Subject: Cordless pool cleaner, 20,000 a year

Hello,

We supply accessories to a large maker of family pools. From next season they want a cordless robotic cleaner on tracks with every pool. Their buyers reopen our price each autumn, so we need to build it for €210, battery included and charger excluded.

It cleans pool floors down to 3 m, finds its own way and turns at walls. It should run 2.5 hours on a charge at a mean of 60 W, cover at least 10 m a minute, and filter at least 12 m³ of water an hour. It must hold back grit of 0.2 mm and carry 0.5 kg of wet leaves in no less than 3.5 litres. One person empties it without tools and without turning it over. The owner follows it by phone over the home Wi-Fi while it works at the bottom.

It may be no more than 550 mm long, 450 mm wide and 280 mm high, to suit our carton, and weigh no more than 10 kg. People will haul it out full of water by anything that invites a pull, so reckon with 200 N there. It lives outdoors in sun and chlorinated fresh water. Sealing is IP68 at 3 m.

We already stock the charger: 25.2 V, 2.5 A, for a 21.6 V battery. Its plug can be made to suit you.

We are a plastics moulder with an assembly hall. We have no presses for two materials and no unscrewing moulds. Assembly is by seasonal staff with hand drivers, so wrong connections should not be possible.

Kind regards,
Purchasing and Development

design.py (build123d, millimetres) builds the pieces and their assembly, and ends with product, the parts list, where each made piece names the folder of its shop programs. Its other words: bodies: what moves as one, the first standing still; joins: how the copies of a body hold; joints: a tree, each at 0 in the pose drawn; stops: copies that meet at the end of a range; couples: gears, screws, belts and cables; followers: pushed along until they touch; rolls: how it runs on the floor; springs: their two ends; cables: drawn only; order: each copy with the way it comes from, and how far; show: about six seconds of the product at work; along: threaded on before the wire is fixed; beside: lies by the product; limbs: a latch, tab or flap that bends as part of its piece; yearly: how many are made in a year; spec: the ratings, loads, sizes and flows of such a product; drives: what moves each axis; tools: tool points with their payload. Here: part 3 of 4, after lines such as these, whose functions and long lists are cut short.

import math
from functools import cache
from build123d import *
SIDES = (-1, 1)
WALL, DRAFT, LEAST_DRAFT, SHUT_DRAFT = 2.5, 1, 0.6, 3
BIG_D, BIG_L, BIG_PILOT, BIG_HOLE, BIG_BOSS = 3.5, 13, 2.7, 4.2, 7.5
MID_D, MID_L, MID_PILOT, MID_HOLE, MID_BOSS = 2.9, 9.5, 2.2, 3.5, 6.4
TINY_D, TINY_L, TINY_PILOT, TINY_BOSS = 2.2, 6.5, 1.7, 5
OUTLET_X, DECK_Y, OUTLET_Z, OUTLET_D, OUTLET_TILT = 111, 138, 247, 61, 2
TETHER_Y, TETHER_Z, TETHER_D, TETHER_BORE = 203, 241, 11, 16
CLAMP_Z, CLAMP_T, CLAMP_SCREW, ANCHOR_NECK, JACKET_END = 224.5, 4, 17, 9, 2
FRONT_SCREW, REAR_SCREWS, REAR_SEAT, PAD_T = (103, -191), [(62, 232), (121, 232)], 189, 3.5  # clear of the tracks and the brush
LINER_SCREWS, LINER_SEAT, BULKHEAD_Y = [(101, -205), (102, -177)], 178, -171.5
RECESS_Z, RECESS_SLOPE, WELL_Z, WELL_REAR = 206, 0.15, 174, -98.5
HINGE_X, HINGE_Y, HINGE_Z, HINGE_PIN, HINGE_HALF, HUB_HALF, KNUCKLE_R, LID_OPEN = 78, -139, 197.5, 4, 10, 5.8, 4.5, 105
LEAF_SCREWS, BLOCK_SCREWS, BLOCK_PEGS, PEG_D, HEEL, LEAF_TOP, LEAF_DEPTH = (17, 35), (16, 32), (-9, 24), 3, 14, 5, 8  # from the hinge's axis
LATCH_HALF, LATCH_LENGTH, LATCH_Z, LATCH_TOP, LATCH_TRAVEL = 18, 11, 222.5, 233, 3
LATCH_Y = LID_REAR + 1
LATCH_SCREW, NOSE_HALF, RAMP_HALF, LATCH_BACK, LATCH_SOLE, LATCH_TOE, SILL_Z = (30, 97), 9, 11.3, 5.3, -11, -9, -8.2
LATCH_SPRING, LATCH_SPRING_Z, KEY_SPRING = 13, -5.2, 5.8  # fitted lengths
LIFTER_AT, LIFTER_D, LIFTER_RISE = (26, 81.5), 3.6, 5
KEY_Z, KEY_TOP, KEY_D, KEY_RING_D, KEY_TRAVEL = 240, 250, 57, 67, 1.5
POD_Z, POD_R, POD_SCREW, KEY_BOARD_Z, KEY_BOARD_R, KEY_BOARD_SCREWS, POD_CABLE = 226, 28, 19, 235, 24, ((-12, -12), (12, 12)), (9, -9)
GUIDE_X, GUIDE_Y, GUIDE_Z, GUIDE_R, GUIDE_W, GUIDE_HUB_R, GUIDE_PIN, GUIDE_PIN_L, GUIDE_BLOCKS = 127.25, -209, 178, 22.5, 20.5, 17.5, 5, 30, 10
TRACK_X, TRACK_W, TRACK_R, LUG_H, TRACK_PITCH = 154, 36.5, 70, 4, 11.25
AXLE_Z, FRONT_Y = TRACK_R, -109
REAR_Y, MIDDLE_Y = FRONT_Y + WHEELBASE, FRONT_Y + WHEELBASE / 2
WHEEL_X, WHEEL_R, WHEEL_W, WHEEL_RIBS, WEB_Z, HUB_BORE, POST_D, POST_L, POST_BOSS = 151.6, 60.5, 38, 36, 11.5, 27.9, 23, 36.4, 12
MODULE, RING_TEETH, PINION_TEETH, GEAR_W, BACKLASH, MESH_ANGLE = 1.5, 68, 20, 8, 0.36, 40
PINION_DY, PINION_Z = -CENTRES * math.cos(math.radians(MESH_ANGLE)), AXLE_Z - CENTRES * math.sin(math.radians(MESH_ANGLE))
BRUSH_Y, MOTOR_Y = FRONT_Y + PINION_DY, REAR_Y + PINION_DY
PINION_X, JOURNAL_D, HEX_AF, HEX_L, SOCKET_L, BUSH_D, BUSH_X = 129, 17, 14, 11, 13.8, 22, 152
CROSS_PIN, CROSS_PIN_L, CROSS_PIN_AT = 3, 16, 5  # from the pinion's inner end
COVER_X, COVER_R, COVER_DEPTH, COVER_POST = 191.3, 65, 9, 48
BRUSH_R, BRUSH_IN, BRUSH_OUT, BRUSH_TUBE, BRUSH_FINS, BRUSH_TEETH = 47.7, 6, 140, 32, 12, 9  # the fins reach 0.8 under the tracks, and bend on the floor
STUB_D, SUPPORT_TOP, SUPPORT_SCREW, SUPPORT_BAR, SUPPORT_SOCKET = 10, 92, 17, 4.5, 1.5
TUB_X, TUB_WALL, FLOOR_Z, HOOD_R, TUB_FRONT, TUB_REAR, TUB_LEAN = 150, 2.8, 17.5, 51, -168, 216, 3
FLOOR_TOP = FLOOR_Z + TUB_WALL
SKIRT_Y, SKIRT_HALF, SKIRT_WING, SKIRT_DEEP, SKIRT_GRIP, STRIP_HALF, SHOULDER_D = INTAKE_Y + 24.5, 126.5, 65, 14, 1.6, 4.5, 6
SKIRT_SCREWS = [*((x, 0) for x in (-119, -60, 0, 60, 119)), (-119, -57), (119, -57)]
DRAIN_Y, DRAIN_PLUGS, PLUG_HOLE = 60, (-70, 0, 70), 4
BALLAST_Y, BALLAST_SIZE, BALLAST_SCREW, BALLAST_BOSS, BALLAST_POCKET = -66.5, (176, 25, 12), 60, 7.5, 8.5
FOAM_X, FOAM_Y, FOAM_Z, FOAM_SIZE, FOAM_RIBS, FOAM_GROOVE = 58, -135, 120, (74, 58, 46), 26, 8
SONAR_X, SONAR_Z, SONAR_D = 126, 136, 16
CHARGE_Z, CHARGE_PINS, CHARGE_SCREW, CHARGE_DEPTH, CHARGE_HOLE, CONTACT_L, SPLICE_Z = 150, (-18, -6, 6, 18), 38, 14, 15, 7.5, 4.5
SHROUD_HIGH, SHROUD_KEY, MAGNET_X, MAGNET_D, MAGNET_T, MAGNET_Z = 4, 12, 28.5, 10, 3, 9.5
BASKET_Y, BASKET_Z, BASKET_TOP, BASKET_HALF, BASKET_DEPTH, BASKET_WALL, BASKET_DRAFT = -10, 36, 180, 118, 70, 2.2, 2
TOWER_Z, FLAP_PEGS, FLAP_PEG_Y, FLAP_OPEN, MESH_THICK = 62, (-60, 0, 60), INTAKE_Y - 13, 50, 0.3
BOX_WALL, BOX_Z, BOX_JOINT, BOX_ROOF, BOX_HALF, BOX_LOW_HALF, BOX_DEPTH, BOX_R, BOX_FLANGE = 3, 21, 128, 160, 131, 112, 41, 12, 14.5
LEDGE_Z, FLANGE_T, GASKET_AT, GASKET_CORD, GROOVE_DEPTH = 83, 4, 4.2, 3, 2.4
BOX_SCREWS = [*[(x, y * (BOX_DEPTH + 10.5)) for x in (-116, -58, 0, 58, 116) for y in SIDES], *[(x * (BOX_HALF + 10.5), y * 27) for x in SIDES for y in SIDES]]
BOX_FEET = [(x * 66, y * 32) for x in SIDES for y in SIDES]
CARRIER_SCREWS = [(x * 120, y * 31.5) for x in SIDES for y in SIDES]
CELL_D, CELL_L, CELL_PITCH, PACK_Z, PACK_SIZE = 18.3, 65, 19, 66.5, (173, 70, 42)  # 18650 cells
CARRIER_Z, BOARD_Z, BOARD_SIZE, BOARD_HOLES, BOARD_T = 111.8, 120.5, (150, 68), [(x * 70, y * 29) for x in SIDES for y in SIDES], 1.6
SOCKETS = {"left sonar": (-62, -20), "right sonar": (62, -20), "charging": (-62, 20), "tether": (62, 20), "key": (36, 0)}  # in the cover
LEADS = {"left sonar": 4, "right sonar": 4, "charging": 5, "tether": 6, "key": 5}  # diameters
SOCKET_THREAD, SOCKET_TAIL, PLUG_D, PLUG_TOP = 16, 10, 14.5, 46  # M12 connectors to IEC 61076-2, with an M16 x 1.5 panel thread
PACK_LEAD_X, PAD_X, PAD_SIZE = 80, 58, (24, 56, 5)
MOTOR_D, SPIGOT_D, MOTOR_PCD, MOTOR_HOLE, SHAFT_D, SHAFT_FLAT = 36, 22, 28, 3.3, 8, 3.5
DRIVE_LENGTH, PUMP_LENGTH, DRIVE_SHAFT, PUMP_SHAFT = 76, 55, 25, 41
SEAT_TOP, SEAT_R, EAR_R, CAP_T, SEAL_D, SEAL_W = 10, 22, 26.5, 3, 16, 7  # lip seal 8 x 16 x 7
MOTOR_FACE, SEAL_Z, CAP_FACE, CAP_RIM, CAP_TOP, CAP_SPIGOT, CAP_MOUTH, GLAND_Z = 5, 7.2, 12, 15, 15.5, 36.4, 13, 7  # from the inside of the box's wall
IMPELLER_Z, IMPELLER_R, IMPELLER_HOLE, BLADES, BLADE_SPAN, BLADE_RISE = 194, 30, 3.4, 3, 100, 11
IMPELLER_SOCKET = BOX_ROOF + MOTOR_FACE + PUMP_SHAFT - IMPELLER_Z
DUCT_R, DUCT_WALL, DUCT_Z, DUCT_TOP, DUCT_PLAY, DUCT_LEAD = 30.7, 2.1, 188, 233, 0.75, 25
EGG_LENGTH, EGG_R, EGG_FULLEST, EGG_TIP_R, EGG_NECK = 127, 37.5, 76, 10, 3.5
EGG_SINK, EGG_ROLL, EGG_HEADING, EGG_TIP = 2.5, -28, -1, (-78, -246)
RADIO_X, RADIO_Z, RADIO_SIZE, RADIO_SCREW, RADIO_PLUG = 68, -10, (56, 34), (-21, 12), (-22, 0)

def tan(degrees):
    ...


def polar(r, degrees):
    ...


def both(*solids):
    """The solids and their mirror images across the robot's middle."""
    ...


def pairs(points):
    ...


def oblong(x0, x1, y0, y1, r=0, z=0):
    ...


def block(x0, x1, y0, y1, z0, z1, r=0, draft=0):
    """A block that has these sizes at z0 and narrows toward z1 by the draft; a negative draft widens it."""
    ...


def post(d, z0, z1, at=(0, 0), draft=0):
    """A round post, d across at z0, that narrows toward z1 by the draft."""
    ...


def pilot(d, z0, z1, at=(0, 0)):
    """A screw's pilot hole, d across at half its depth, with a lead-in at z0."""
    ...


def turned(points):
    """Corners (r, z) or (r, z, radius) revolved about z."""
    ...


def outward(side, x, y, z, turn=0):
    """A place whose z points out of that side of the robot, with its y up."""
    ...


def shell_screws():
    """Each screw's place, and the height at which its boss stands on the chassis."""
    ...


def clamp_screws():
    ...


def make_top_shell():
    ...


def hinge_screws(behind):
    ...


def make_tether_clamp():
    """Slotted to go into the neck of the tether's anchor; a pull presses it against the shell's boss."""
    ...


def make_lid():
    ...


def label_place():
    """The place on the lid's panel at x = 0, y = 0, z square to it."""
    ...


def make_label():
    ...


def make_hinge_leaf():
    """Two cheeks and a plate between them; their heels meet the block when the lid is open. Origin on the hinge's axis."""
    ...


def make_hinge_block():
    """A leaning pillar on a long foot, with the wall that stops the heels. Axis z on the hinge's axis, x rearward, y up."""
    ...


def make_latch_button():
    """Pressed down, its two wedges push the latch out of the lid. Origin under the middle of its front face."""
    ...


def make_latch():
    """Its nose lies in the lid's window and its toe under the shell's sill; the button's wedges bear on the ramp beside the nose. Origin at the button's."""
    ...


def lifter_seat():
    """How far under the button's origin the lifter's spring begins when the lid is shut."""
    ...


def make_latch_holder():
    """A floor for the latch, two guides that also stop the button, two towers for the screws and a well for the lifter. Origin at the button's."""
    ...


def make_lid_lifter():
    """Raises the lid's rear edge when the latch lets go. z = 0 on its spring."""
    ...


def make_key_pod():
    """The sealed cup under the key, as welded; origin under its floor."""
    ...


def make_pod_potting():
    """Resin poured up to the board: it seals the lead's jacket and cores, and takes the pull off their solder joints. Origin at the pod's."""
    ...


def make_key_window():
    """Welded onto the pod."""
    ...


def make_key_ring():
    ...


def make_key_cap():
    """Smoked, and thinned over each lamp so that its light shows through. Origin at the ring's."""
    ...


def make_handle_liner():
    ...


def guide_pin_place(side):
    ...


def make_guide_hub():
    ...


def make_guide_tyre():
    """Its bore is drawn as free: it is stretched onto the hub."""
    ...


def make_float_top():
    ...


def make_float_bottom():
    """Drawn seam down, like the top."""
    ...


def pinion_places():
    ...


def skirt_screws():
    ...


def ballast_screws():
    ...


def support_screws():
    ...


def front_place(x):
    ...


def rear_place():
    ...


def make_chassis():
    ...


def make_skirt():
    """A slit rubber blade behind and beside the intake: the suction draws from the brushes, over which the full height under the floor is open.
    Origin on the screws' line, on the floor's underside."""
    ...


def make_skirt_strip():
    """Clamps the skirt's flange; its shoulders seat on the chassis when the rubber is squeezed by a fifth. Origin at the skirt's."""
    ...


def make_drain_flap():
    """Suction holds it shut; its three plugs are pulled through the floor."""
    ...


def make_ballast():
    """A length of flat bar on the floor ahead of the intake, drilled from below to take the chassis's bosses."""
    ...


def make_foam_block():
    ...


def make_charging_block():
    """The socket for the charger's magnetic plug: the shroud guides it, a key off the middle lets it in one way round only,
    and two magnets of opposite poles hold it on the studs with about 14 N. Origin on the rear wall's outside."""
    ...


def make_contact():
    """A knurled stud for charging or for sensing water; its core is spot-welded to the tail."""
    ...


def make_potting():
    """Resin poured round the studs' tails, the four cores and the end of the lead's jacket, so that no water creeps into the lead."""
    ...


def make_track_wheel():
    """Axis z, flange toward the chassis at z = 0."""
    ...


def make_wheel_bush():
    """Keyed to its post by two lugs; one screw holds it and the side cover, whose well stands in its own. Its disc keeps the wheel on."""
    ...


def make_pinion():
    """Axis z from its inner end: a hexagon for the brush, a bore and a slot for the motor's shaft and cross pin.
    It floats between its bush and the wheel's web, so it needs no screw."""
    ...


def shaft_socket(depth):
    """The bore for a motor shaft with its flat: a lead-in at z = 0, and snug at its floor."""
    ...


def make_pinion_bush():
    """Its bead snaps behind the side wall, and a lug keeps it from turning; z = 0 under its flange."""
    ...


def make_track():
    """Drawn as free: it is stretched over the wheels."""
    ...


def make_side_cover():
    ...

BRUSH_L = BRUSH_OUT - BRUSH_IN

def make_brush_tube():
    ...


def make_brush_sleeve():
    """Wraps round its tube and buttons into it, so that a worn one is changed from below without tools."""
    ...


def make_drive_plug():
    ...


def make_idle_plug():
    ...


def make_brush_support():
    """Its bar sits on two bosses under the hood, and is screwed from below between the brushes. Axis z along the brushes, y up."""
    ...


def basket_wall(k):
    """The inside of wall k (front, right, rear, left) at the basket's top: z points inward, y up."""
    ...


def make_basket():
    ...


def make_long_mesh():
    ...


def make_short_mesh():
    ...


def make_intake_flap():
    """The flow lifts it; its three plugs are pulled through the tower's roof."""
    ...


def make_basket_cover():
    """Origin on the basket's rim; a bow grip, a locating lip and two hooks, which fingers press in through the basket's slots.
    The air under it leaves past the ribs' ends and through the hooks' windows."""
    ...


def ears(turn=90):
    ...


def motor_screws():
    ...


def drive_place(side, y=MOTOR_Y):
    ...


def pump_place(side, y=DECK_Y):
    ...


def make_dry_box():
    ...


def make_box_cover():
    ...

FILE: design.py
def make_box_gasket():
    """A moulded cord, drawn as free: the cover squeezes it by a fifth."""
    with BuildPart() as part:
        with BuildLine() as path:
            add(oblong(-BOX_HALF - GASKET_AT, BOX_HALF + GASKET_AT, -BOX_DEPTH - GASKET_AT, BOX_DEPTH + GASKET_AT, BOX_R + GASKET_AT).outer_wire())
        with BuildSketch(Plane(path.line @ 0, z_dir=path.line % 0)):
            Circle(GASKET_CORD / 2)
        sweep()
    return part.part


def cap_pockets():
    """Four pockets between the motor's screws, which keep the casting's wall even."""
    groove = turned([(11.3, CAP_FACE), (11.7, CAP_FACE - 3, 1), (15.5, CAP_FACE - 3, 1), (15.9, CAP_FACE)])
    return groove.cut(*(post(7, CAP_FACE, CAP_FACE - 3, at, -6) for at in motor_screws()))


def cap_body(inside):
    """The cap with its ears; inside: its outline from the mouth, by the bores and the motor's face, to the O-ring's land."""
    outside = [(SEAT_R, SEAT_TOP), (SEAT_R - 0.2, CAP_RIM), (19.9, CAP_RIM), (19.6, CAP_FACE, 0.8), (10.5, CAP_FACE, 0.8), (10.25, CAP_TOP, 0.5)]
    with BuildPart() as part:
        add(turned(outside + inside))
        with BuildSketch(Plane.XY.offset(SEAT_TOP)):
            with PolarLocations(EAR_R - 1.1, 3, start_angle=90):
                SlotCenterToCenter(2.2, 8.2)
        extrude(amount=CAP_T, taper=3)
        add(cap_pockets(), mode=Mode.SUBTRACT)
    return part.part


def cap_bores():
    """Seal seat, the register for the motor's spigot, the motor's face and the O-ring's land, which are turned in one chucking."""
    seal, register, land = SEAL_D / 2, SPIGOT_D / 2 + 0.015, CAP_SPIGOT / 2
    return [(CAP_MOUTH / 2, SEAL_Z + SEAL_W), (seal, SEAL_Z + SEAL_W, 0.4), (seal, SEAL_Z + 0.8), (seal + 0.4, SEAL_Z), (register, SEAL_Z, 0.4), (register, MOTOR_FACE + 0.3), (register + 0.3, MOTOR_FACE),
            (land - 0.4, MOTOR_FACE), (land, MOTOR_FACE + 0.7), (land, SEAT_TOP, 0.4)]


def make_seal_cap():
    """The motor's flange: it holds the lip seal true to the shaft, and leads the motor's heat into the water. Its rim centres a pump's duct.
    z = 0 at the inside of the box's wall."""
    with BuildPart() as part:
        add(cap_body([(CAP_MOUTH / 2, CAP_TOP), *cap_bores()]))
        add([*(post(MOTOR_HOLE, 0, CAP_TOP, at) for at in motor_screws()), *(post(MID_HOLE, 0, CAP_TOP, at) for at in ears())], mode=Mode.SUBTRACT)
    return part.part


def blade_line(angle):
    """Height of a blade's middle over the impeller's base at that angle from its leading edge."""
    return 2.5 + BLADE_RISE * (0.7 * angle / BLADE_SPAN + 0.3 * (angle / BLADE_SPAN) ** 2)


def radial(angle, r0, r1, z0, z1):
    return Wire.make_polygon([(*polar(r, angle), z) for r, z in ((r0, z0), (r1, z0), (r1, z1), (r0, z1))])


def make_impeller():
    """Three right-handed blades, which lift the water when they turn clockwise from above. They do not overlap in plan, so that a two-part mould frees them."""
    angles = [BLADE_SPAN * k / 10 for k in range(11)]
    thick = lambda a: 0.65 + 0.6 * math.sin(math.pi * a / BLADE_SPAN)
    with BuildPart() as part:
        add(turned([(0, 0), (7, 0, 1), (7.2, blade_line(BLADE_SPAN / 2)), (7, IMPELLER_SOCKET + CAP_T, 0.6), (0, IMPELLER_SOCKET + CAP_T)]))
        blade = Solid.make_loft([radial(a, 6, IMPELLER_R, blade_line(a) - thick(a), blade_line(a) + thick(a)) for a in angles])
        with PolarLocations(0, BLADES):
            add(blade)
        add([shaft_socket(IMPELLER_SOCKET), post(IMPELLER_HOLE, 0, 20)], mode=Mode.SUBTRACT)
    return part.part


def duct_rim():
    """The duct's outer radius at its top."""
    return DUCT_R + DUCT_WALL + (DUCT_TOP - BOX_ROOF - SEAT_TOP - CAP_T) * tan(DRAFT)


def duct_body(t):
    """The duct as a cup, a depth t inside its skin; z = 0 as for the seal cap."""
    return post(2 * (DUCT_R + DUCT_WALL - t), SEAT_TOP + CAP_T * (1 + t / DUCT_WALL), DUCT_TOP - BOX_ROOF + t, draft=-DRAFT)


def duct_inlets():
    """Three legs stand on the seal cap's ears, their toes against its rim, and the water comes in between them."""
    low = DUCT_Z - BOX_ROOF
    return post(90, 0, low).cut(*(Rot(0, 0, 90 + 120 * k) * block(SEAT_R - 0.75, 50, -7, 7, low, SEAT_TOP, 2, SHUT_DRAFT) for k in range(3)))


def make_pump_duct():
    with BuildPart() as part:
        add(duct_body(0))
        add(post(2 * duct_rim() - 2, DUCT_TOP - BOX_ROOF, 0, draft=-DUCT_LEAD), mode=Mode.INTERSECT)  # lead-in for the shell's sleeve
        add([duct_body(DUCT_WALL), duct_inlets(), *(post(MID_HOLE, 0, 20, at) for at in ears())], mode=Mode.SUBTRACT)
    return part.part


def make_board_carrier():
    """A rimmed plate that holds the battery down and the main board up; origin under its middle."""
    x, y, (end, row) = PACK_SIZE[0] / 2 + 0.3, PACK_SIZE[1] / 2 + 0.4, CARRIER_SCREWS[-1]
    with BuildPart() as part:
        with BuildSketch():
            RectangleRounded(2 * x + 4.4, 2 * y + 4.4, 2)
            with Locations((0, -row - 0.8), (0, row + 0.8)):
                RectangleRounded(2 * end + 9, 2 * (y + 1.4 - row), 2)
            with Locations(*CARRIER_SCREWS):
                Circle(MID_HOLE / 2, mode=Mode.SUBTRACT)
            with Locations((PACK_LEAD_X + 10, 0)):  # the way for the battery's lead
                SlotCenterToCenter(20, 10, mode=Mode.SUBTRACT)
        extrude(amount=WALL)
        add(both(*(block(x, x + 2, *sorted((s * 25, s * (y + 1))), 0.5, -13, draft=LEAST_DRAFT) for s in SIDES)))
        add([block(-end - 2, end + 2, *sorted((s * y, s * (y + 2))), 0.5, -20, draft=LEAST_DRAFT) for s in SIDES])
        add([post(MID_BOSS, BOARD_Z - CARRIER_Z, 1, at, -DRAFT) for at in BOARD_HOLES])
        add([pilot(MID_PILOT, BOARD_Z - CARRIER_Z, -1, at) for at in BOARD_HOLES], mode=Mode.SUBTRACT)
    return part.part


def make_battery_pad():
    """Foam, drawn as free: it is squeezed by a third between the carrier and the battery."""
    with BuildPart() as part:
        with BuildSketch():
            RectangleRounded(*PAD_SIZE[:2], 4)
        extrude(amount=PAD_SIZE[2])
    return part.part


def make_main_board():
    with BuildPart() as part:
        with BuildSketch():
            RectangleRounded(*BOARD_SIZE, 3)
            with Locations(*BOARD_HOLES):
                Circle(1.6, mode=Mode.SUBTRACT)
        extrude(amount=BOARD_T)
    return part.part


def make_key_board():
    with BuildPart() as part:
        with BuildSketch():
            Circle(KEY_BOARD_R)
            with Locations(*KEY_BOARD_SCREWS):
                Circle(1.25, mode=Mode.SUBTRACT)
        extrude(amount=BOARD_T)
    return part.part


def make_radio_board():
    with BuildPart() as part:
        with BuildSketch():
            RectangleRounded(*RADIO_SIZE, 2)
            with Locations(*[(RADIO_SCREW[0], s * RADIO_SCREW[1]) for s in SIDES]):
                Circle(1.25, mode=Mode.SUBTRACT)
        extrude(amount=BOARD_T)
    return part.part


# ---------------------------------------------------------------- bought parts

def make_screw(d, length, head, high, tip, point):
    """A pan head with a cross recess."""
    with BuildPart() as part:
        add(turned([(0, -length), (point / 2, -length), (d / 2, tip - length), (d / 2, 0), (head / 2, 0), (head / 2, 0.55 * high), (0.33 * head, high), (0, high)]))
        add([Rot(0, 0, a) * block(-0.45 * d, 0.45 * d, -0.11 * d, 0.11 * d, 0.45 * high, high) for a in (0, 90)], mode=Mode.SUBTRACT)
    return part.part


def make_tapping_screw(d, length):
    return make_screw(d, length, 1.9 * d, 0.83 * d, 0.8 * d, 0.2 * d)


def make_machine_screw(length):
    return make_screw(3, length, 5.6, 2.4, 0.36, 2.3)


def make_pin(d, length):
    with BuildPart() as part:
        Cylinder(d / 2, length, align=(Align.CENTER, Align.CENTER, Align.MIN))
        chamfer(part.edges().filter_by(GeomType.CIRCLE), d / 10)
    return part.part


def make_tube(outer, inner, length):
    with BuildPart() as part:
        add(turned([(inner / 2, 0), (outer / 2, 0), (outer / 2, length), (inner / 2, length)]))
    return part.part


def make_magnet(d, high):
    with BuildPart() as part:
        Cylinder(d / 2, high, align=(Align.CENTER, Align.CENTER, Align.MIN))
        chamfer(part.edges().filter_by(GeomType.CIRCLE), 0.15)
    return part.part


def make_o_ring(bore, cord):
    with BuildPart() as part:
        Torus((bore + cord) / 2, cord / 2)
    return part.part


def make_lip_seal():
    """8 x 16 x 7, two lips with grease between them, drawn as free."""
    r, lip = SEAL_D / 2 + 0.15, SHAFT_D / 2 - 0.2
    with BuildPart() as part:
        add(turned([(5.5, 0), (r - 0.4, 0), (r, 0.5), (r, SEAL_W), (6.6, SEAL_W), (6.6, 2), (5.6, 2), (5.6, 6), (4.6, 6), (lip, 5), (4.7, 3), (4.7, 1.8), (lip, 0.9)]))
    return part.part


def make_motor_case(length, gearhead):
    """Face at z = 0, body below; the driver lies in the end cap."""
    r = MOTOR_D / 2
    neck = [(r, -gearhead), (r - 1, -gearhead), (r - 1, -gearhead - 2), (r, -gearhead - 2)] if gearhead else []
    with BuildPart() as part:
        add(turned([(4.05, 2), (SPIGOT_D / 2 - 0.3, 2), (SPIGOT_D / 2, 1.7), (SPIGOT_D / 2, 0), (r, 0), *neck, (r, 10 - length), (r - 0.6, 10 - length),
                    (r - 0.6, -length, 1.5), (0, -length), (0, -20.1), (4.05, -20.1)]))
        add([post(3, 0, -7, at) for at in motor_screws()], mode=Mode.SUBTRACT)
    return part.part


def motor_shaft(length):
    return turned([(0, -20), (SHAFT_D / 2, -20), (SHAFT_D / 2, length - 0.5), (SHAFT_D / 2 - 0.5, length), (0, length)])


def make_drive_shaft():
    with BuildPart() as part:
        add(motor_shaft(DRIVE_SHAFT))
        with Locations((0, 0, PINION_X + CROSS_PIN_AT - BOX_LOW_HALF - MOTOR_FACE)):
            Cylinder(CROSS_PIN / 2 - 0.02, 2 * SHAFT_D, rotation=(0, 90, 0), mode=Mode.SUBTRACT)
    return part.part


def make_pump_shaft():
    with BuildPart() as part:
        add(motor_shaft(PUMP_SHAFT))
        add([block(SHAFT_FLAT, 6, -6, 6, PUMP_SHAFT - IMPELLER_SOCKET - 1, PUMP_SHAFT), post(3, PUMP_SHAFT, PUMP_SHAFT - 8)], mode=Mode.SUBTRACT)
    return part.part


def make_battery():
    """Eighteen cells in two layers between holders, with the protection board on top."""
    x, y, z = PACK_SIZE
    with BuildPart() as part:
        with Locations(Location((0, 0, 0.5 + CELL_PITCH), (90, 0, 0))):
            with GridLocations(CELL_PITCH, CELL_PITCH, 9, 2):
                Cylinder(CELL_D / 2, CELL_L)
        add([block(-x / 2, x / 2, *sorted((s * (y / 2 - 11), s * y / 2)), 0, z - 2) for s in SIDES])
        add(block(-x / 2 + 4, x / 2 - 4, -y / 2 + 4, y / 2 - 4, z - 2.5, z, 2))
    return part.part


def make_lock_nut(thread, flats, high):
    with BuildPart() as part:
        with BuildSketch():
            RegularPolygon(flats / 2, 6, major_radius=False)
            Circle(thread / 2, mode=Mode.SUBTRACT)
        extrude(amount=high)
    return part.part


def make_socket():
    """z = 0 on the panel; its O-ring lies in a groove under the hexagon."""
    with BuildPart() as part:
        with BuildSketch():
            RegularPolygon(9.5, 6, major_radius=False)
        extrude(amount=4)
        add(turned([(0, -SOCKET_TAIL), (SOCKET_THREAD / 2, -SOCKET_TAIL), (SOCKET_THREAD / 2, 1), (6, 1), (6, 14), (4.15, 14), (4.15, 6), (0, 6)]))
    return part.part


def make_plug(lead):
    """A straight moulded plug with its coupling nut, for a lead of that diameter; origin at the socket's."""
    r = PLUG_D / 2
    with BuildPart() as part:
        add(turned([(0, 6.2), (4.05, 6.2), (4.05, 14), (6, 14), (6, 6), (r, 6, 0.5), (r, 18, 0.5), (6.3, 18), (6.3, 34), (4.4, PLUG_TOP), (lead / 2, PLUG_TOP), (lead / 2, PLUG_TOP - 6), (0, PLUG_TOP - 6)]))
    return part.part


def make_sonar():
    """A potted transducer with a flange and an M16 x 1 body; its water contact lies flush in the flange. z = 0 under the flange."""
    with BuildPart() as part:
        add(turned([(0, -16), (SONAR_D / 2, -16), (SONAR_D / 2, 0), (11, 0), (11, 2.2, 1), (7, 2.2), (7, 1.7), (0, 1.7)]))
    return part.part


def make_grommet(cable, hole, wall):
    """A rubber bush, drawn as free: its groove grips a wall that lies from z = 0 to wall."""
    r = hole / 2 + 0.35
    with BuildPart() as part:
        add(turned([(cable / 2, -1.4), (r + 0.1, -1.4), (r + 0.5, 0.25), (r, 0.25), (r, wall - 0.25), (r + 0.5, wall - 0.25), (r - 0.2, wall + 1.6), (cable / 2, wall + 1.6)]))
    return part.part


def make_tether_anchor():
    """Moulded onto the tether's core and over the end of its foam jacket; the clamp lies in its neck, and its collar takes the pull. z = 0 on the clamp."""
    r, core, neck = TETHER_BORE / 2 - 0.3, LEADS["tether"] / 2, ANCHOR_NECK / 2
    with BuildPart() as part:
        add(turned([(core, -18), (core + 1, -18), (r, -9), (r, -CLAMP_T), (neck, -CLAMP_T), (neck, 0), (r, 0), (r, 8, 1), (TETHER_D / 2, 8), (TETHER_D / 2, JACKET_END), (core, JACKET_END)]))
    return part.part


def make_float_relief():
    """Moulded onto the tether, drawn as free: the float's neck squeezes it by a quarter, and its collar takes the pull. The neck lies from z = 0 to 2."""
    r = TETHER_D / 2 + 1.35
    with BuildPart() as part:
        add(turned([(TETHER_D / 2, -1.4), (r + 0.1, -1.4), (r + 0.5, 0), (r, 0), (r, 2), (r + 1.9, 2), (r + 1.9, 5), (TETHER_D / 2, 7)]))
    return part.part


# ---------------------------------------------------------------- where things lie

UP = Rot(180, 0, 0)  # a screw that is driven from below
KEY_AT, LATCH_AT, BOX_AT = Pos(0, DECK_Y, KEY_Z), Pos(0, LATCH_Y, LATCH_Z), Pos(0, DECK_Y, 0)
FLOAT_AT = Pos(*EGG_TIP, EGG_R - EGG_SINK * math.cos(math.radians(EGG_ROLL))) * Rot(0, 0, EGG_HEADING) * Rot(EGG_ROLL, 0, 0)
WHEELS = [(s, y) for y in (FRONT_Y, REAR_Y) for s in SIDES]
SHAFTS = [*(drive_place(s) for s in SIDES), *(pump_place(s) for s in SIDES)]
ON_CAP, LIFTER_PLACE, SKIRT_AT = Pos(0, 0, MOTOR_FACE), Pos(*LIFTER_AT, LATCH_Z + lifter_seat()), Pos(0, SKIRT_Y, FLOOR_Z)


def mesh_turn(side):
    """How far a pinion is turned so that its teeth stand in the ring's gaps."""
    return (270 - side * (90 - MESH_ANGLE)) * (1 - RING_TEETH / PINION_TEETH)


def socket_place(name):
    return BOX_AT * Pos(*SOCKETS[name], BOX_ROOF + BOX_WALL)


def brush_place(side):
    return outward(side, BRUSH_IN, BRUSH_Y, PINION_Z, mesh_turn(side))


def pinion_place(side, y):
    return outward(side, PINION_X, y, PINION_Z, mesh_turn(side))


if __name__ == "__main__":
    big, mid, tiny = make_tapping_screw(BIG_D, BIG_L), make_tapping_screw(MID_D, MID_L), make_tapping_screw(TINY_D, TINY_L)
    longer, m3, sealing = make_tapping_screw(MID_D, BIG_L), make_machine_screw(8), make_machine_screw(12)
    latch_spring, magnet = make_tube(5.5, 4.5, LATCH_SPRING), make_magnet(MAGNET_D, MAGNET_T)
    leaf, hinge_block, hinge_pin = make_hinge_leaf(), make_hinge_block(), make_pin(HINGE_PIN, 2 * HINGE_HALF)
    hub, tyre, guide_pin = make_guide_hub(), make_guide_tyre(), make_pin(GUIDE_PIN, GUIDE_PIN_L)

    wheel, wheel_bush, pinion, pinion_bush = make_track_wheel(), make_wheel_bush(), make_pinion(), make_pinion_bush()
    track, side_cover = make_track(), make_side_cover()
    tube, sleeve, drive_plug, idle_plug = make_brush_tube(), make_brush_sleeve(), make_drive_plug(), make_idle_plug()
    foam, contact, sonar = make_foam_block(), make_contact(), make_sonar()
    long_mesh, short_mesh = make_long_mesh(), make_short_mesh()
    drive_motor, drive_shaft, cross_pin = make_motor_case(DRIVE_LENGTH, 36), make_drive_shaft(), make_pin(CROSS_PIN, CROSS_PIN_L)
    pump_motor, pump_shaft = make_motor_case(PUMP_LENGTH, 0), make_pump_shaft()
    cap, o_ring, lip_seal, impeller, duct = make_seal_cap(), make_o_ring(36, 2), make_lip_seal(), make_impeller(), make_pump_duct()
    socket, sensor_plug, nut, pad = make_socket(), make_plug(LEADS["left sonar"]), make_lock_nut(SOCKET_THREAD, 21, 5), make_battery_pad()
    assembly = Compound(children=[
        Location() * make_chassis(),  # Chassis-1
        Location() * make_top_shell(),  # Top shell-1
        *[Pos(*at, z - PAD_T) * UP * big for at, z in shell_screws()],  # Shell screw
        Location() * make_lid(),  # Lid-1
        label_place()[0] * make_label(),  # Label-1
        *[Pos(s * HINGE_X, HINGE_Y, HINGE_Z) * leaf for s in SIDES],  # Hinge leaf
        *[Pos(*at, HINGE_Z - LEAF_DEPTH) * UP * mid for at in hinge_screws(LEAF_SCREWS)],  # Leaf screw
        *[outward(1, s * HINGE_X, HINGE_Y, HINGE_Z) * hinge_block for s in SIDES],  # Hinge block
        *[Pos(*at, WELL_Z - WALL) * UP * mid for at in hinge_screws(BLOCK_SCREWS)],  # Block screw
        *[outward(s, HINGE_X - HINGE_HALF, HINGE_Y, HINGE_Z) * hinge_pin for s in SIDES],  # Hinge pin
        LATCH_AT * make_latch_button(),  # Latch button-1
        LATCH_AT * make_latch(),  # Latch-1
        LATCH_AT * make_latch_holder(),  # Latch holder-1
        LATCH_AT * Pos(0, LATCH_BACK, LATCH_SPRING_Z) * Rot(-90, 0, 0) * latch_spring,  # Latch spring-1
        LIFTER_PLACE * UP * latch_spring,  # Latch spring-2
        LIFTER_PLACE * make_lid_lifter(),  # Lid lifter-1
        *[Pos(*at, LATCH_Z - 0.3 - WALL) * UP * mid for at in pairs([LATCH_SCREW])],  # Holder screw
        Pos(0, DECK_Y, POD_Z) * make_key_pod(),  # Key pod-1
        Pos(0, DECK_Y, KEY_BOARD_Z) * make_key_board(),  # Key board-1
        *[BOX_AT * Pos(*at, KEY_BOARD_Z + BOARD_T) * tiny for at in KEY_BOARD_SCREWS],  # Key board screw
        Pos(0, DECK_Y, POD_Z) * make_pod_potting(),  # Pod potting-1
        KEY_AT * make_key_window(),  # Key window-1
        KEY_AT * Pos(0, 0, 2) * make_tube(16, 14.6, KEY_SPRING),  # Key spring-1
        KEY_AT * make_key_cap(),  # Key cap-1
        KEY_AT * Pos(0, 0, 3.5) * make_magnet(6, 3),  # Key magnet-1
        KEY_AT * make_key_ring(),  # Key ring-1
        *[Pos(s * POD_SCREW, DECK_Y, POD_Z - WALL) * UP * mid for s in SIDES],  # Pod screw
        Pos(0, TETHER_Y, CLAMP_Z) * make_tether_anchor(),  # Tether anchor-1
        Pos(0, TETHER_Y, CLAMP_Z) * make_tether_clamp(),  # Tether clamp-1
        *[Pos(*at, CLAMP_Z - CLAMP_T) * UP * mid for at in clamp_screws()],  # Clamp screw
        Location() * make_handle_liner(),  # Handle liner-1
        *[Pos(*at, LINER_SEAT - WALL) * UP * big for at in pairs(LINER_SCREWS)],  # Liner screw
        *[outward(s, GUIDE_X, GUIDE_Y, GUIDE_Z) * hub for s in SIDES],  # Guide hub
        *[outward(s, GUIDE_X, GUIDE_Y, GUIDE_Z) * tyre for s in SIDES],  # Guide tyre
        *[guide_pin_place(s) * guide_pin for s in SIDES],  # Guide pin
        *[outward(s, WHEEL_X, y, AXLE_Z) * wheel for s, y in WHEELS],  # Track wheel
        *[outward(s, WHEEL_X, y, AXLE_Z) * wheel_bush for s, y in WHEELS],  # Wheel bush
        *[outward(s, TUB_X + POST_BOSS + 2 * WALL, y, AXLE_Z) * big for s, y in WHEELS],  # Wheel screw
        *[outward(s, TRACK_X, MIDDLE_Y, AXLE_Z) * track for s in SIDES],  # Track
        *[outward(s, COVER_X, MIDDLE_Y, AXLE_Z) * side_cover for s in SIDES],  # Side cover
        *[outward(s, TUB_X + POST_BOSS + WALL, MIDDLE_Y + k * COVER_POST, AXLE_Z) * big for s in SIDES for k in SIDES],  # Side cover screw
        *[pinion_place(s, y) * pinion for s, y in pinion_places()],  # Pinion
        *[outward(s, BUSH_X, y, PINION_Z) * pinion_bush for s, y in pinion_places()],  # Pinion bush
        *[pinion_place(s, MOTOR_Y) * Pos(-CROSS_PIN_L / 2, 0, CROSS_PIN_AT) * Rot(0, 90, 0) * cross_pin for s in SIDES],  # Cross pin
        *[outward(s, BRUSH_IN + 2, BRUSH_Y, PINION_Z, 180 / BRUSH_FINS) * tube for s in SIDES],  # Brush tube
        *[outward(s, BRUSH_IN + 2, BRUSH_Y, PINION_Z, 180 / BRUSH_FINS) * sleeve for s in SIDES],  # Brush sleeve
        *[brush_place(s) * Pos(0, 0, BRUSH_L) * UP * drive_plug for s in SIDES],  # Drive plug
        *[brush_place(s) * idle_plug for s in SIDES],  # Idle plug
        outward(1, 0, BRUSH_Y, PINION_Z) * make_brush_support(),  # Brush support-1
        *[Pos(*at, SUPPORT_TOP - SUPPORT_BAR) * UP * longer for at in support_screws()],  # Support screw
        SKIRT_AT * make_skirt(),  # Skirt-1
        SKIRT_AT * make_skirt_strip(),  # Skirt strip-1
        *[Pos(*at, FLOOR_Z - SKIRT_GRIP - WALL) * UP * longer for at in skirt_screws()],  # Skirt screw
        Pos(0, DRAIN_Y, FLOOR_Z) * make_drain_flap(),  # Drain flap-1
        Pos(0, BALLAST_Y, FLOOR_TOP) * make_ballast(),  # Ballast-1
        *[Pos(*at, FLOOR_TOP + BALLAST_SIZE[2]) * big for at in ballast_screws()],  # Ballast screw
        *[Pos(s * FOAM_X, FOAM_Y, FOAM_Z) * foam for s in SIDES],  # Foam block
        *[front_place(s * SONAR_X) * sonar for s in SIDES],  # Ultrasonic sensor
        *[front_place(s * SONAR_X) * Pos(0, 0, -TUB_WALL - 5) * nut for s in SIDES],  # Sensor nut
        rear_place() * make_charging_block(),  # Charging block-1
        *[rear_place() * Pos(x, 0, CHARGE_DEPTH) * contact for x in CHARGE_PINS],  # Contact
        *[rear_place() * Pos(s * MAGNET_X, 0, MAGNET_Z) * magnet for s in SIDES],  # Charging magnet
        rear_place() * make_potting(),  # Potting-1
        rear_place() * Pos(0, 0, -TUB_WALL) * make_grommet(LEADS["charging"], CHARGE_HOLE, TUB_WALL),  # Charging grommet-1
        *[rear_place() * Pos(s * CHARGE_SCREW, 0, -TUB_WALL) * UP * mid for s in SIDES],  # Charging block screw
        Location() * make_basket(),  # Basket-1
        *[basket_wall(k) * long_mesh for k in (0, 2)],  # Long filter mesh
        *[basket_wall(k) * short_mesh for k in (1, 3)],  # Short filter mesh
        Pos(0, FLAP_PEG_Y, TOWER_Z) * make_intake_flap(),  # Intake flap-1
        Pos(0, BASKET_Y, BASKET_TOP) * make_basket_cover(),  # Basket cover-1
        BOX_AT * make_dry_box(),  # Dry box-1
        *[BOX_AT * Pos(*at, FLOOR_Z) * UP * big for at in BOX_FEET],  # Foot screw
        BOX_AT * Pos(0, 0, BOX_JOINT - GROOVE_DEPTH / 2) * make_box_gasket(),  # Box gasket-1
        BOX_AT * make_box_cover(),  # Box cover-1
        *[BOX_AT * Pos(*at, BOX_JOINT + FLANGE_T) * big for at in BOX_SCREWS],  # Box screw
        *[drive_place(s) * ON_CAP * drive_motor for s in SIDES],  # Drive motor
        *[drive_place(s) * ON_CAP * Rot(0, 0, mesh_turn(s)) * drive_shaft for s in SIDES],  # Drive shaft
        *[pump_place(s) * ON_CAP * pump_motor for s in SIDES],  # Pump motor
        *[pump_place(s) * ON_CAP * pump_shaft for s in SIDES],  # Pump shaft
        *[place * Pos(*at, CAP_FACE) * sealing for place in SHAFTS for at in motor_screws()],  # Motor screw, locking patch
        *[place * Pos(0, 0, (GLAND_Z + SEAT_TOP) / 2) * o_ring for place in SHAFTS],  # Cap O-ring
        *[place * cap for place in SHAFTS],  # Seal cap
        *[place * Pos(0, 0, SEAL_Z) * lip_seal for place in SHAFTS],  # Lip seal
        *[drive_place(s) * Pos(*at, SEAT_TOP + CAP_T) * mid for s in SIDES for at in ears()],  # Cap screw
        *[pump_place(s) * duct for s in SIDES],  # Pump duct
        *[pump_place(s) * Pos(*at, SEAT_TOP + 2 * CAP_T) * longer for s in SIDES for at in ears()],  # Duct screw
        *[pump_place(s) * Pos(0, 0, IMPELLER_Z - BOX_ROOF) * impeller for s in SIDES],  # Impeller
        *[pump_place(s) * ON_CAP * Pos(0, 0, PUMP_SHAFT + CAP_T) * m3 for s in SIDES],  # Impeller screw, thread lock
        BOX_AT * Pos(0, 0, PACK_Z) * make_battery(),  # Battery-1
        *[BOX_AT * Pos(s * PAD_X, 0, CARRIER_Z - PAD_SIZE[2]) * pad for s in SIDES],  # Battery pad
        BOX_AT * Pos(0, 0, CARRIER_Z) * make_board_carrier(),  # Board carrier-1
        *[BOX_AT * Pos(*at, CARRIER_Z + WALL) * mid for at in CARRIER_SCREWS],  # Carrier screw
        BOX_AT * Pos(0, 0, BOARD_Z) * make_main_board(),  # Main board-1
        *[BOX_AT * Pos(*at, BOARD_Z + BOARD_T) * mid for at in BOARD_HOLES],  # Main board screw
        socket_place("left sonar") * socket,  # Left sensor socket-1
        socket_place("right sonar") * socket,  # Right sensor socket-1
        socket_place("charging") * socket,  # Charging socket-1
        socket_place("tether") * socket,  # Tether socket-1
        socket_place("key") * socket,  # Key socket-1
        *[socket_place(name) * Pos(0, 0, -BOX_WALL - 5) * nut for name in SOCKETS],  # Socket nut
        socket_place("left sonar") * sensor_plug,  # Left sensor plug-1
        socket_place("right sonar") * sensor_plug,  # Right sensor plug-1
        socket_place("charging") * make_plug(LEADS["charging"]),  # Charging plug-1
        socket_place("tether") * make_plug(LEADS["tether"]),  # Tether plug-1
        socket_place("key") * make_plug(LEADS["key"]),  # Key plug-1
        FLOAT_AT * make_float_top(),  # Float top-1
        FLOAT_AT * UP * make_float_bottom(),  # Float bottom-1
        FLOAT_AT * Rot(0, 90, 0) * Pos(0, 0, EGG_NECK) * make_float_relief(),  # Float relief-1
        FLOAT_AT * Pos(RADIO_X, 0, RADIO_Z) * make_radio_board(),  # Radio board-1
        *[FLOAT_AT * Pos(RADIO_X + RADIO_SCREW[0], s * RADIO_SCREW[1], RADIO_Z + BOARD_T) * tiny for s in SIDES],  # Radio board screw
    ])


# ---------------------------------------------------------------- the product

def some(name, *numbers):
    return [f"{name}-{n}" for n in numbers]


def every(name, count):
    return some(name, *range(1, count + 1))


def made(name, material, finish, **more):
    return {name: {"folder": name.lower().replace(" ", "_"), "material": material, "finish": finish, **more}}


def screws(size, *names):
    return {name: {"bought": size, "material": "stainless steel 316", "finish": "stainless steel"} for name in names}


def thread(male, d, pitch, z0, z1, at=(0, 0)):
    return {"male": male, "d": d, "pitch": pitch, "from": [*at, z0], "to": [*at, z1]}


def connector(name, kind):
    """A panel socket and its plug; each lead has a coding or a count of poles of its own, so that none fits another's socket."""
    both_are = {"material": "PA6", "finish": BLACK}
    return {f"{name} socket": {"bought": f"M12 panel socket IP68, {kind}, with O-ring and wires", **both_are, "grams": 8,
                               "threads": [thread(True, SOCKET_THREAD, 1.5, 0, -SOCKET_TAIL), thread(True, 12, 1, 4, 14)]},
            f"{name} plug": {"bought": f"M12 moulded cable plug IP68, {kind}", **both_are, "grams": 8, "threads": [thread(False, 12, 1, 6, 14)]}}


def put(copies, way=None, travel=0, **more):
    copies = [copies] if isinstance(copies, str) else copies
    return {"put": copies, **({"from": list(way), "travel": travel} if way else {}), **more}


def spot(place, *local):
    return [round(v, 2) for v in (place * Pos(*local)).position]


def heading(place, *local):
    return [round(v, 3) for v in (place * Pos(*local)).position - place.position]


def cable(d, finish, *points):
    """Points (x, y, z) or (x, y, z, direction); a direction that is left out follows the neighbours."""
    at = [Vector(p[:3]) for p in points]
    ways = [Vector(p[3]) if len(p) > 3 else (at[min(k + 1, len(at) - 1)] - at[k]).normalized() + (at[k] - at[k - 1]).normalized() if 0 < k < len(at) - 1
            else at[1] - at[0] if k == 0 else at[k] - at[k - 1] for k, p in enumerate(points)]
    return {"d": d, "finish": finish, "through": [["frame", [round(v, 1) for v in p], [round(v, 3) for v in w.normalized()]] for p, w in zip(at, ways)]}


BLUE, BLACK, SMOKE, WHITE, GREY, ORANGE = "#2f9be0 plastic", "#17181a plastic", "#141518 plastic", "#e8e8e2 plastic", "#aaa8a0 plastic", "#d2320f plastic"
X, Y, Z, DOWN = (1, 0, 0), (0, 1, 0), (0, 0, 1), (0, 0, -1)
HANDS = {-1: ("left", 1), 1: ("right", 2)}
DRIVE_UNIT = "brushless motor 36 mm, 18 V 15 W 4700 rpm with planetary gear 51:1, built-in driver for 18 to 25.2 V limited to 2.4 A, Hall encoder and a lead of 240 mm"
PUMP_UNIT = "brushless motor 36 mm, 24 V 30 W 2800 rpm, clockwise facing the shaft, with built-in driver limited to 3.6 A, and Hall encoder"
FACE_THREADS = [thread(False, 3, 0.5, 0, -7, at) for at in motor_screws()]

pieces = {
    **made("Chassis", "ASA", BLACK), **made("Top shell", "ASA", BLUE), **made("Lid", "PC", SMOKE), **made("Label", "PET", WHITE, flexible=True),
    **made("Hinge leaf", "PBT-GF30", BLACK), **made("Hinge block", "acetal (POM)", BLACK),
    **made("Latch button", "ASA", BLUE), **made("Latch", "acetal (POM)", BLACK), **made("Latch holder", "ASA", BLACK), **made("Lid lifter", "acetal (POM)", BLACK),
    **made("Latch spring", "stainless steel 304", "stainless steel"), **made("Key spring", "stainless steel 304", "stainless steel"),
    **made("Key pod", "PC", BLACK, set=True), **made("Key window", "PC", "clear", set=True), **made("Key cap", "PC", "#66645f translucent plastic"), **made("Key ring", "PC", BLACK),
    **made("Tether clamp", "acetal (POM)", BLACK), **made("Handle liner", "ASA", BLACK), **made("Guide hub", "acetal (POM)", "#55554f plastic"), **made("Guide tyre", "TPE", GREY),
    **made("Track wheel", "acetal (POM)", "#3a3c40 plastic"), **made("Wheel bush", "HDPE", WHITE), **made("Track", "TPU", "black rubber"),
    **made("Side cover", "ASA", BLACK), **made("Pinion", "acetal (POM)", WHITE), **made("Pinion bush", "HDPE", WHITE),
    **made("Brush tube", "PVC", "grey plastic"), **made("Brush sleeve", "rubber EPDM", "#2a2a2a rubber"), **made("Drive plug", "PVC", BLACK),
    **made("Idle plug", "PVC", BLACK), **made("Brush support", "acetal (POM)", BLACK),
    **made("Skirt", "rubber EPDM", "black rubber"), **made("Skirt strip", "ASA", BLACK), **made("Drain flap", "rubber EPDM", "black rubber"), **made("Ballast", "stainless steel 316", "stainless steel"),
    **made("Foam block", "foam", "white foam"), **made("Charging block", "ASA", BLACK), **made("Contact", "stainless steel 316", "stainless steel"),
    **made("Basket", "PP", WHITE), **made("Basket cover", "PP", WHITE), **made("Intake flap", "silicone", "#2aa6b8 rubber"),
    **made("Long filter mesh", "fabric", "#d8dcdc fabric"), **made("Short filter mesh", "fabric", "#d8dcdc fabric"),
    **made("Dry box", "PC-ABS", "#2b2d30 plastic"), **made("Box cover", "PC-ABS", "#2b2d30 plastic"), **made("Box gasket", "silicone", "#c8502a rubber"),
    **made("Seal cap", "aluminium A380", "black paint"), **made("Pump duct", "ABS", BLACK), **made("Impeller", "PBT-GF30", "#2b2d30 plastic"),
    **made("Board carrier", "PC-ABS V0", "grey plastic"), **made("Battery pad", "foam", "black foam"),
    **made("Main board", "FR4", "green"), **made("Key board", "FR4", "green"), **made("Radio board", "FR4", "green"),
    **made("Float top", "ASA", ORANGE), **made("Float bottom", "ASA", ORANGE, set=True),
    **screws("TAPPING 3.5x13", "Shell screw", "Liner screw", "Wheel screw", "Side cover screw", "Ballast screw", "Foot screw", "Box screw"),
    **screws("TAPPING 2.9x9.5", "Leaf screw", "Block screw", "Holder screw", "Pod screw", "Clamp screw", "Charging block screw", "Cap screw", "Carrier screw", "Main board screw"),
    **screws("TAPPING 2.9x13", "Support screw", "Skirt screw", "Duct screw"), **screws("TAPPING 2.2x6.5", "Key board screw", "Radio board screw"),
    **screws("ISO7045 M3x8", "Impeller screw, thread lock"), **screws("ISO2338 5x30", "Guide pin"),
    **screws("grooved pin ISO 8742, 4 x 20", "Hinge pin"), **screws("grooved pin ISO 8742, 3 x 16", "Cross pin"),  # their middle third has three raised ridges, drawn plain
    "Motor screw, locking patch": {"bought": "sealing pan head screw M3 x 12 with an O-ring under its head", "material": "stainless steel 316", "finish": "stainless steel", "grams": 1,
                                   "threads": [thread(True, 3, 0.5, 0, -12)]},
    "Charging magnet": {"bought": "MAGNET 10x3"},
    "Key magnet": {"bought": "ferrite disc magnet 6 x 3", "material": "ferrite", "finish": "#333333 plastic", "grams": 0.4},
    "Cap O-ring": {"bought": "ORING 36x2", "material": "rubber EPDM"},
    "Lip seal": {"bought": "double-lip shaft seal 8 x 16 x 7", "material": "rubber NBR", "finish": "black rubber", "grams": 2},
    "Drive motor": {"bought": DRIVE_UNIT, "material": "steel", "finish": "steel", "grams": 360, "threads": FACE_THREADS},
    "Drive shaft": {"bought": DRIVE_UNIT, "material": "stainless steel 316", "finish": "stainless steel", "grams": 25},
    "Pump motor": {"bought": PUMP_UNIT, "material": "steel", "finish": "steel", "grams": 235, "threads": FACE_THREADS},
    "Pump shaft": {"bought": PUMP_UNIT, "material": "stainless steel 316", "finish": "stainless steel", "grams": 25, "threads": [thread(False, 3, 0.5, PUMP_SHAFT, PUMP_SHAFT - 8)]},
    "Battery": {"bought": "Li-ion battery pack 6S3P 18650, 21.6 V 7.8 Ah, with protection board and thermistor", "finish": "#2a62c0 plastic", "grams": 930},
    "Ultrasonic sensor": {"bought": "potted ultrasonic range sensor IP68, 5 V, M16 x 1, with a stainless steel water contact in its flange", "material": "ABS", "finish": "grey plastic", "grams": 12, "threads": [thread(True, SONAR_D, 1, 0, -16)]},
    "Sensor nut": {"bought": "plastic lock nut M16 x 1", "material": "PA6", "finish": BLACK, "grams": 1, "threads": [thread(False, SONAR_D, 1, 0, 5)]},
    "Socket nut": {"bought": "plastic lock nut M16 x 1.5", "material": "PA6", "finish": BLACK, "grams": 1, "threads": [thread(False, SOCKET_THREAD, 1.5, 0, 5)]},
    **connector("Left sensor", "A-coded, 5 poles 4 A"), **connector("Right sensor", "B-coded, 5 poles 4 A"), **connector("Charging", "T-coded, 4 poles 12 A"),
    **connector("Tether", "D-coded, 4 poles 4 A"), **connector("Key", "A-coded, 8 poles 2 A"),
    "Charging grommet": {"bought": "slit grommet 5 x 15", "material": "rubber EPDM", "finish": "black rubber", "grams": 1},
    "Potting": {"bought": "polyurethane potting resin", "finish": BLACK, "grams": 15},
    "Pod potting": {"bought": "polyurethane potting resin", "finish": BLACK, "grams": 15},
    "Float relief": {"bought": "strain relief moulded onto the 11 mm tether", "material": "TPU", "finish": "black rubber", "grams": 1},
    "Tether anchor": {"bought": "strain relief moulded onto the core of the 11 mm tether", "material": "TPU", "finish": "black rubber", "grams": 3},
}

bodies = {"frame": ["Chassis-1"], "lid": ["Lid-1", "Label-1", *every("Hinge leaf", 2), *every("Leaf screw", 4)], "latch": ["Latch-1"],
          "button": ["Latch button-1"], "lifter": ["Lid lifter-1"], "key": ["Key cap-1", "Key magnet-1"],
          "basket": ["Basket-1", "Basket cover-1", "Intake flap-1", *every("Long filter mesh", 2), *every("Short filter mesh", 2)]}
# Key and float are welded by ultrasound. Pod, window and the float's lower half are moulded with energy directors, and drawn as set, with these melted down
# The potting cures in the charging block and the pod ("glue"); tyres are stretched on ("press"); rubber plugs, studs and grommets are pulled through their holes ("snap")
joins = [["Label-1", "Lid-1", "glue"], ["Key window-1", "Key pod-1", "weld"], ["Key ring-1", "Key window-1", "weld"], ["Key magnet-1", "Key cap-1", "glue"],
         ["Charging grommet-1", "Chassis-1", "snap"], ["Potting-1", "Charging block-1", "glue"], ["Pod potting-1", "Key pod-1", "glue"],
         ["Drain flap-1", "Chassis-1", "snap"], *[[magnet, "Charging block-1", "glue"] for magnet in every("Charging magnet", 2)],
         ["Basket cover-1", "Basket-1", "snap"], ["Intake flap-1", "Basket-1", "snap"], ["Float top-1", "Float bottom-1", "weld"],
         *[[mesh, "Basket-1", "weld"] for mesh in (*every("Long filter mesh", 2), *every("Short filter mesh", 2))],
         *[join for n in (1, 2, 3, 4) for join in ([f"Pinion bush-{n}", "Chassis-1", "snap"], [f"Contact-{n}", "Charging block-1", "press"], [f"Lip seal-{n}", f"Seal cap-{n}", "press"])]]
joints = [
    {"name": "button", "type": "slide", "on": "frame", "moves": "button", "at": spot(LATCH_AT, 0, LATCH_LENGTH / 2, 4), "axis": DOWN, "range": [0, LATCH_TRAVEL]},
    {"name": "latch", "type": "slide", "on": "frame", "moves": "latch", "at": spot(LATCH_AT, 0, 2, LATCH_SPRING_Z), "axis": Y, "range": [0, LATCH_TRAVEL]},
    {"name": "lifter", "type": "slide", "on": "frame", "moves": "lifter", "at": spot(LIFTER_PLACE, 0, 0, 2), "axis": Z, "range": [0, LIFTER_RISE]},
    {"name": "lid", "type": "hinge", "on": "frame", "moves": "lid", "at": [0, HINGE_Y, HINGE_Z], "axis": X, "range": [0, LID_OPEN], "after": {"button": LATCH_TRAVEL}},
    {"name": "key", "type": "slide", "on": "frame", "moves": "key", "at": [0, DECK_Y, KEY_TOP - 3], "axis": DOWN, "range": [0, KEY_TRAVEL]},
    {"name": "basket", "type": "slide", "on": "frame", "moves": "basket", "at": [0, BASKET_Y, BASKET_TOP], "axis": Z, "range": [0, 200], "comes_out": True, "holds_by": "hand",
     "after": {"button": LATCH_TRAVEL, "lid": LID_OPEN}}]
couples, drives = [], []
for s, (hand, n) in HANDS.items():
    bodies |= {f"{hand} rear wheel": [f"Track wheel-{n + 2}"], f"{hand} front wheel": [f"Track wheel-{n}"],
               f"{hand} pinion": [f"Drive shaft-{n}", f"Cross pin-{n}", f"Pinion-{n + 2}"],
               f"{hand} brush": [f"{p}-{n}" for p in ("Brush tube", "Brush sleeve", "Drive plug", "Idle plug", "Pinion")],
               f"{hand} pump": [f"{p}-{n}" for p in ("Pump shaft", "Impeller", "Impeller screw, thread lock")], f"{hand} guide wheel": [f"Guide hub-{n}", f"Guide tyre-{n}"]}
    joins += [[f"Hinge pin-{n}", f"Hinge block-{n}", "press"], [f"Guide pin-{n}", "Handle liner-1", "press"], [f"Guide tyre-{n}", f"Guide hub-{n}", "press"],
              [f"Brush sleeve-{n}", f"Brush tube-{n}", "snap"], [f"Drive plug-{n}", f"Brush tube-{n}", "glue"], [f"Idle plug-{n}", f"Brush tube-{n}", "glue"],
              [f"Cross pin-{n}", f"Drive shaft-{n}", "press"], [f"Battery pad-{n}", "Board carrier-1", "glue"]]
    joints += [{"name": f"{hand} {name}", "type": "hinge", "on": "frame", "moves": f"{hand} {name}", "at": [s * x, y, z], "axis": axis} for name, x, y, z, axis in (
        ("rear wheel", WHEEL_X + 18, REAR_Y, AXLE_Z, X), ("front wheel", WHEEL_X + 18, FRONT_Y, AXLE_Z, X), ("pinion", TUB_X, MOTOR_Y, PINION_Z, X),
        ("brush", TUB_X, BRUSH_Y, PINION_Z, X), ("pump", OUTLET_X, DECK_Y, BOX_ROOF, DOWN), ("guide wheel", GUIDE_X, GUIDE_Y, GUIDE_Z, X))]
    couples += [{"follows": f"{hand} pinion", "drive": f"{hand} rear wheel", "ratio": RING_TEETH / PINION_TEETH, "between": [f"Pinion-{n + 2}", f"Track wheel-{n + 2}"]},
                {"follows": f"{hand} front wheel", "drive": f"{hand} rear wheel", "between": [f"Track wheel-{n}", f"Track wheel-{n + 2}"], "belt": f"Track-{n}"},
                {"follows": f"{hand} brush", "drive": f"{hand} front wheel", "ratio": RING_TEETH / PINION_TEETH, "between": [f"Pinion-{n}", f"Track wheel-{n}"]}]
    drives += [{"joint": f"{hand} rear wheel", "by": [f"Drive motor-{n}", f"Drive shaft-{n}"], "rated": 2.8, "peak": 5.5, "speed": 164},
               {"joint": f"{hand} pump", "by": [f"Pump motor-{n}", f"Pump shaft-{n}"], "rated": 0.1, "peak": 0.2, "speed": 16800}]


def motor_steps(kind, n, k, way):
    """A motor is screwed to its cap k on the bench, with heat paste between them, and goes into the box from outside."""
    back = [-v for v in way]
    return [{"group": f"motor {k}", "steps": [put(f"Seal cap-{k}"), put(f"Lip seal-{k}", back, 20), put([f"{kind} motor-{n}", f"{kind} shaft-{n}"], back, 60),
                                              put(some("Motor screw, locking patch", *range(4 * k - 3, 4 * k + 1)), way, 50), put(f"Cap O-ring-{k}", back, 90)]}, put(f"@motor {k}", way, 100)]


def each_side(steps):
    """The steps for the left side, then those for the right; steps takes the copy's number and the way out."""
    return [step for s, (_, n) in HANDS.items() for step in steps(n, (s, 0, 0), (-s, 0, 0))]


box_cover_steps = [
    put("Box cover-1"),
    *each_side(lambda n, out, back: [*motor_steps("Pump", n, n + 2, Z), put(f"Pump duct-{n}", Z, 60),
                                     put(some("Duct screw", 3 * n - 2, 3 * n - 1, 3 * n), Z, 90), put(f"Impeller-{n}", Z, 60), put(f"Impeller screw, thread lock-{n}", Z, 50)]),
    put(["Left sensor socket-1", "Right sensor socket-1", "Charging socket-1", "Tether socket-1", "Key socket-1"], Z, 30), put(every("Socket nut", len(SOCKETS)), DOWN, 50)]
box_steps = [
    put("Dry box-1"),
    *each_side(lambda n, out, back: [*motor_steps("Drive", n, n, out),
                                     put(some("Cap screw", 3 * n - 2, 3 * n - 1, 3 * n), out, 40), put(f"Cross pin-{n}", heading(pinion_place(out[0], MOTOR_Y), 1, 0, 0), 20)]),
    put("Battery-1", Z, 90), {"group": "carrier", "steps": [put("Board carrier-1"), put(every("Battery pad", 2), DOWN, 30)]}, put("@carrier", Z, 50),
    put(every("Carrier screw", 4), Z, 50), put("Main board-1", Z, 40),
    put(every("Main board screw", 4), Z, 40), put("Box gasket-1", Z, 20), {"group": "box cover", "steps": box_cover_steps}, put("@box cover", Z, 60), put(every("Box screw", len(BOX_SCREWS)), Z, 130)]
brush_steps = [put("Brush support-1"), *each_side(lambda n, out, back: [
    {"group": f"brush {n}", "steps": [put(f"Brush tube-{n}"), put(f"Drive plug-{n}", out, 25), put(f"Idle plug-{n}", back, 25), put(f"Brush sleeve-{n}", in_place="opened")]}, put(f"@brush {n}", out, 30)])]
basket_steps = [put("Basket-1"), *[put(name, path=[heading(basket_wall(k), 0, 0, 9), [0, 0, 150]]) for k, name in enumerate(("Long filter mesh-1", "Short filter mesh-1", "Long filter mesh-2", "Short filter mesh-2"))],
                put("Intake flap-1", Z, 140), put("Basket cover-1", Z, 30)]
key_steps = [put("Key pod-1"), put("Key board-1", Z, 20), put(every("Key board screw", 2), Z, 20), put("Pod potting-1", in_place="poured"), put("Key window-1", Z, 15), put("Key spring-1", Z, 15),
             {"group": "key cap", "steps": [put("Key cap-1"), put("Key magnet-1", DOWN, 15)]}, put("@key cap", Z, 15), put("Key ring-1", Z, 20)]
lid_steps = [put("Lid-1"), put("Label-1", Z, 30), put(every("Hinge leaf", 2), DOWN, 25), put(every("Leaf screw", 4), DOWN, 25), put(every("Hinge block", 2), DOWN, 35),
             *each_side(lambda n, out, back: [put(f"Hinge pin-{n}", path=[[40 * back[0], 0, 0], [0, 0, -25]])])]
liner_steps = [put("Handle liner-1"), *each_side(lambda n, out, back: [
    {"group": f"guide wheel {n}", "steps": [put(f"Guide hub-{n}"), put(f"Guide tyre-{n}", out, 30)]}, put(f"@guide wheel {n}", Z, 50), put(f"Guide pin-{n}", out, 55)])]
shell_steps = [put("Top shell-1"), {"group": "mode key", "steps": key_steps}, put("@mode key", Z, 40), put(every("Pod screw", 2), DOWN, 70),
               put("Tether anchor-1", Z, 50), put("Tether clamp-1", path=[[0, -19, 0], [0, 0, -50]]), put(every("Clamp screw", 2), DOWN, 50),
               {"group": "lid", "steps": lid_steps}, put("@lid", Z, 50), put(every("Block screw", 4), DOWN, 40),
               put("Latch button-1", DOWN, 70), {"group": "latch", "steps": [put("Latch-1"), put("Latch spring-1", Y, 20)]}, put("@latch", path=[[0, LATCH_TRAVEL - 0.5, 0], [0, 0, -70]]),
               put("Lid lifter-1", DOWN, 70), put("Latch spring-2", DOWN, 70), put("Latch holder-1", DOWN, 70), put(every("Holder screw", 2), DOWN, 70),
               {"group": "liner", "steps": liner_steps}, put("@liner", DOWN, 60), put(every("Liner screw", 4), DOWN, 40)]

order = [
    put("Chassis-1"), put("Drain flap-1", DOWN, 20), put("Skirt-1", DOWN, 20), put("Skirt strip-1", DOWN, 20), put(every("Skirt screw", len(SKIRT_SCREWS)), DOWN, 25),
    put("Ballast-1", Z, 190), put(every("Ballast screw", 2), Z, 190),
    put(every("Ultrasonic sensor", 2), heading(front_place(0), 0, 0, 1), 30), put(every("Sensor nut", 2), path=[heading(front_place(0), 0, 0, -20), [0, 0, 60]]),
    {"group": "charging block", "steps": [put("Charging block-1"), put(every("Contact", 4), heading(rear_place(), 0, 0, 1), 20),
                                          put(every("Charging magnet", 2), heading(rear_place(), 0, 0, -1), 20), put("Potting-1", in_place="poured")]},
    put("Charging grommet-1", heading(rear_place(), 0, 0, 1), 20), put("@charging block", heading(rear_place(), 0, 0, 1), 30), put(every("Charging block screw", 2), path=[heading(rear_place(), 0, 0, -20), [0, 0, 70]]),
    {"group": "motor unit", "steps": box_steps}, put("@motor unit", Z, 200), put(every("Foot screw", 4), DOWN, 30), put(["Left sensor plug-1", "Right sensor plug-1", "Charging plug-1"], Z, 30),
    {"group": "brushes", "steps": brush_steps}, put("@brushes", DOWN, 100), put(every("Support screw", 2), DOWN, 110), put(every("Foam block", 2), Z, 80),
    *each_side(lambda n, out, back: [put(some("Pinion bush", n, n + 2), out, 55), put(some("Pinion", n, n + 2), out, 70)]),
    *each_side(lambda n, out, back: [put(some("Track wheel", n, n + 2), out, 50), put(some("Wheel bush", n, n + 2), out, 50), put(f"Track-{n}", out, 50),
                                     put(f"Side cover-{n}", out, 45), put([*some("Wheel screw", n, n + 2), *some("Side cover screw", 2 * n - 1, 2 * n)], out, 60)]),
    # the shell goes on last, so it comes off with the tracks in place; the service loops let its two leads be plugged while it is raised
    {"group": "basket", "steps": basket_steps}, put("@basket", Z, 180), put(["Key plug-1", "Tether plug-1"], Z, 30),
    {"group": "shell", "steps": shell_steps}, put("@shell", Z, 100), put(every("Shell screw", len(shell_screws())), DOWN, 200),
    {"group": "float", "steps": [put("Float bottom-1"), put("Radio board-1", heading(FLOAT_AT, 0, 0, 1), 30), put(every("Radio board screw", 2), heading(FLOAT_AT, 0, 0, 1), 30),
                                 put("Float relief-1", heading(FLOAT_AT, 0, 0, 1), 20), put("Float top-1", heading(FLOAT_AT, 0, 0, 1), 30)]},
    put("@float", (0, -1, 0), 80)]


def in_box(x, y, z, *way):
    return (x, DECK_Y + y, z, *way)
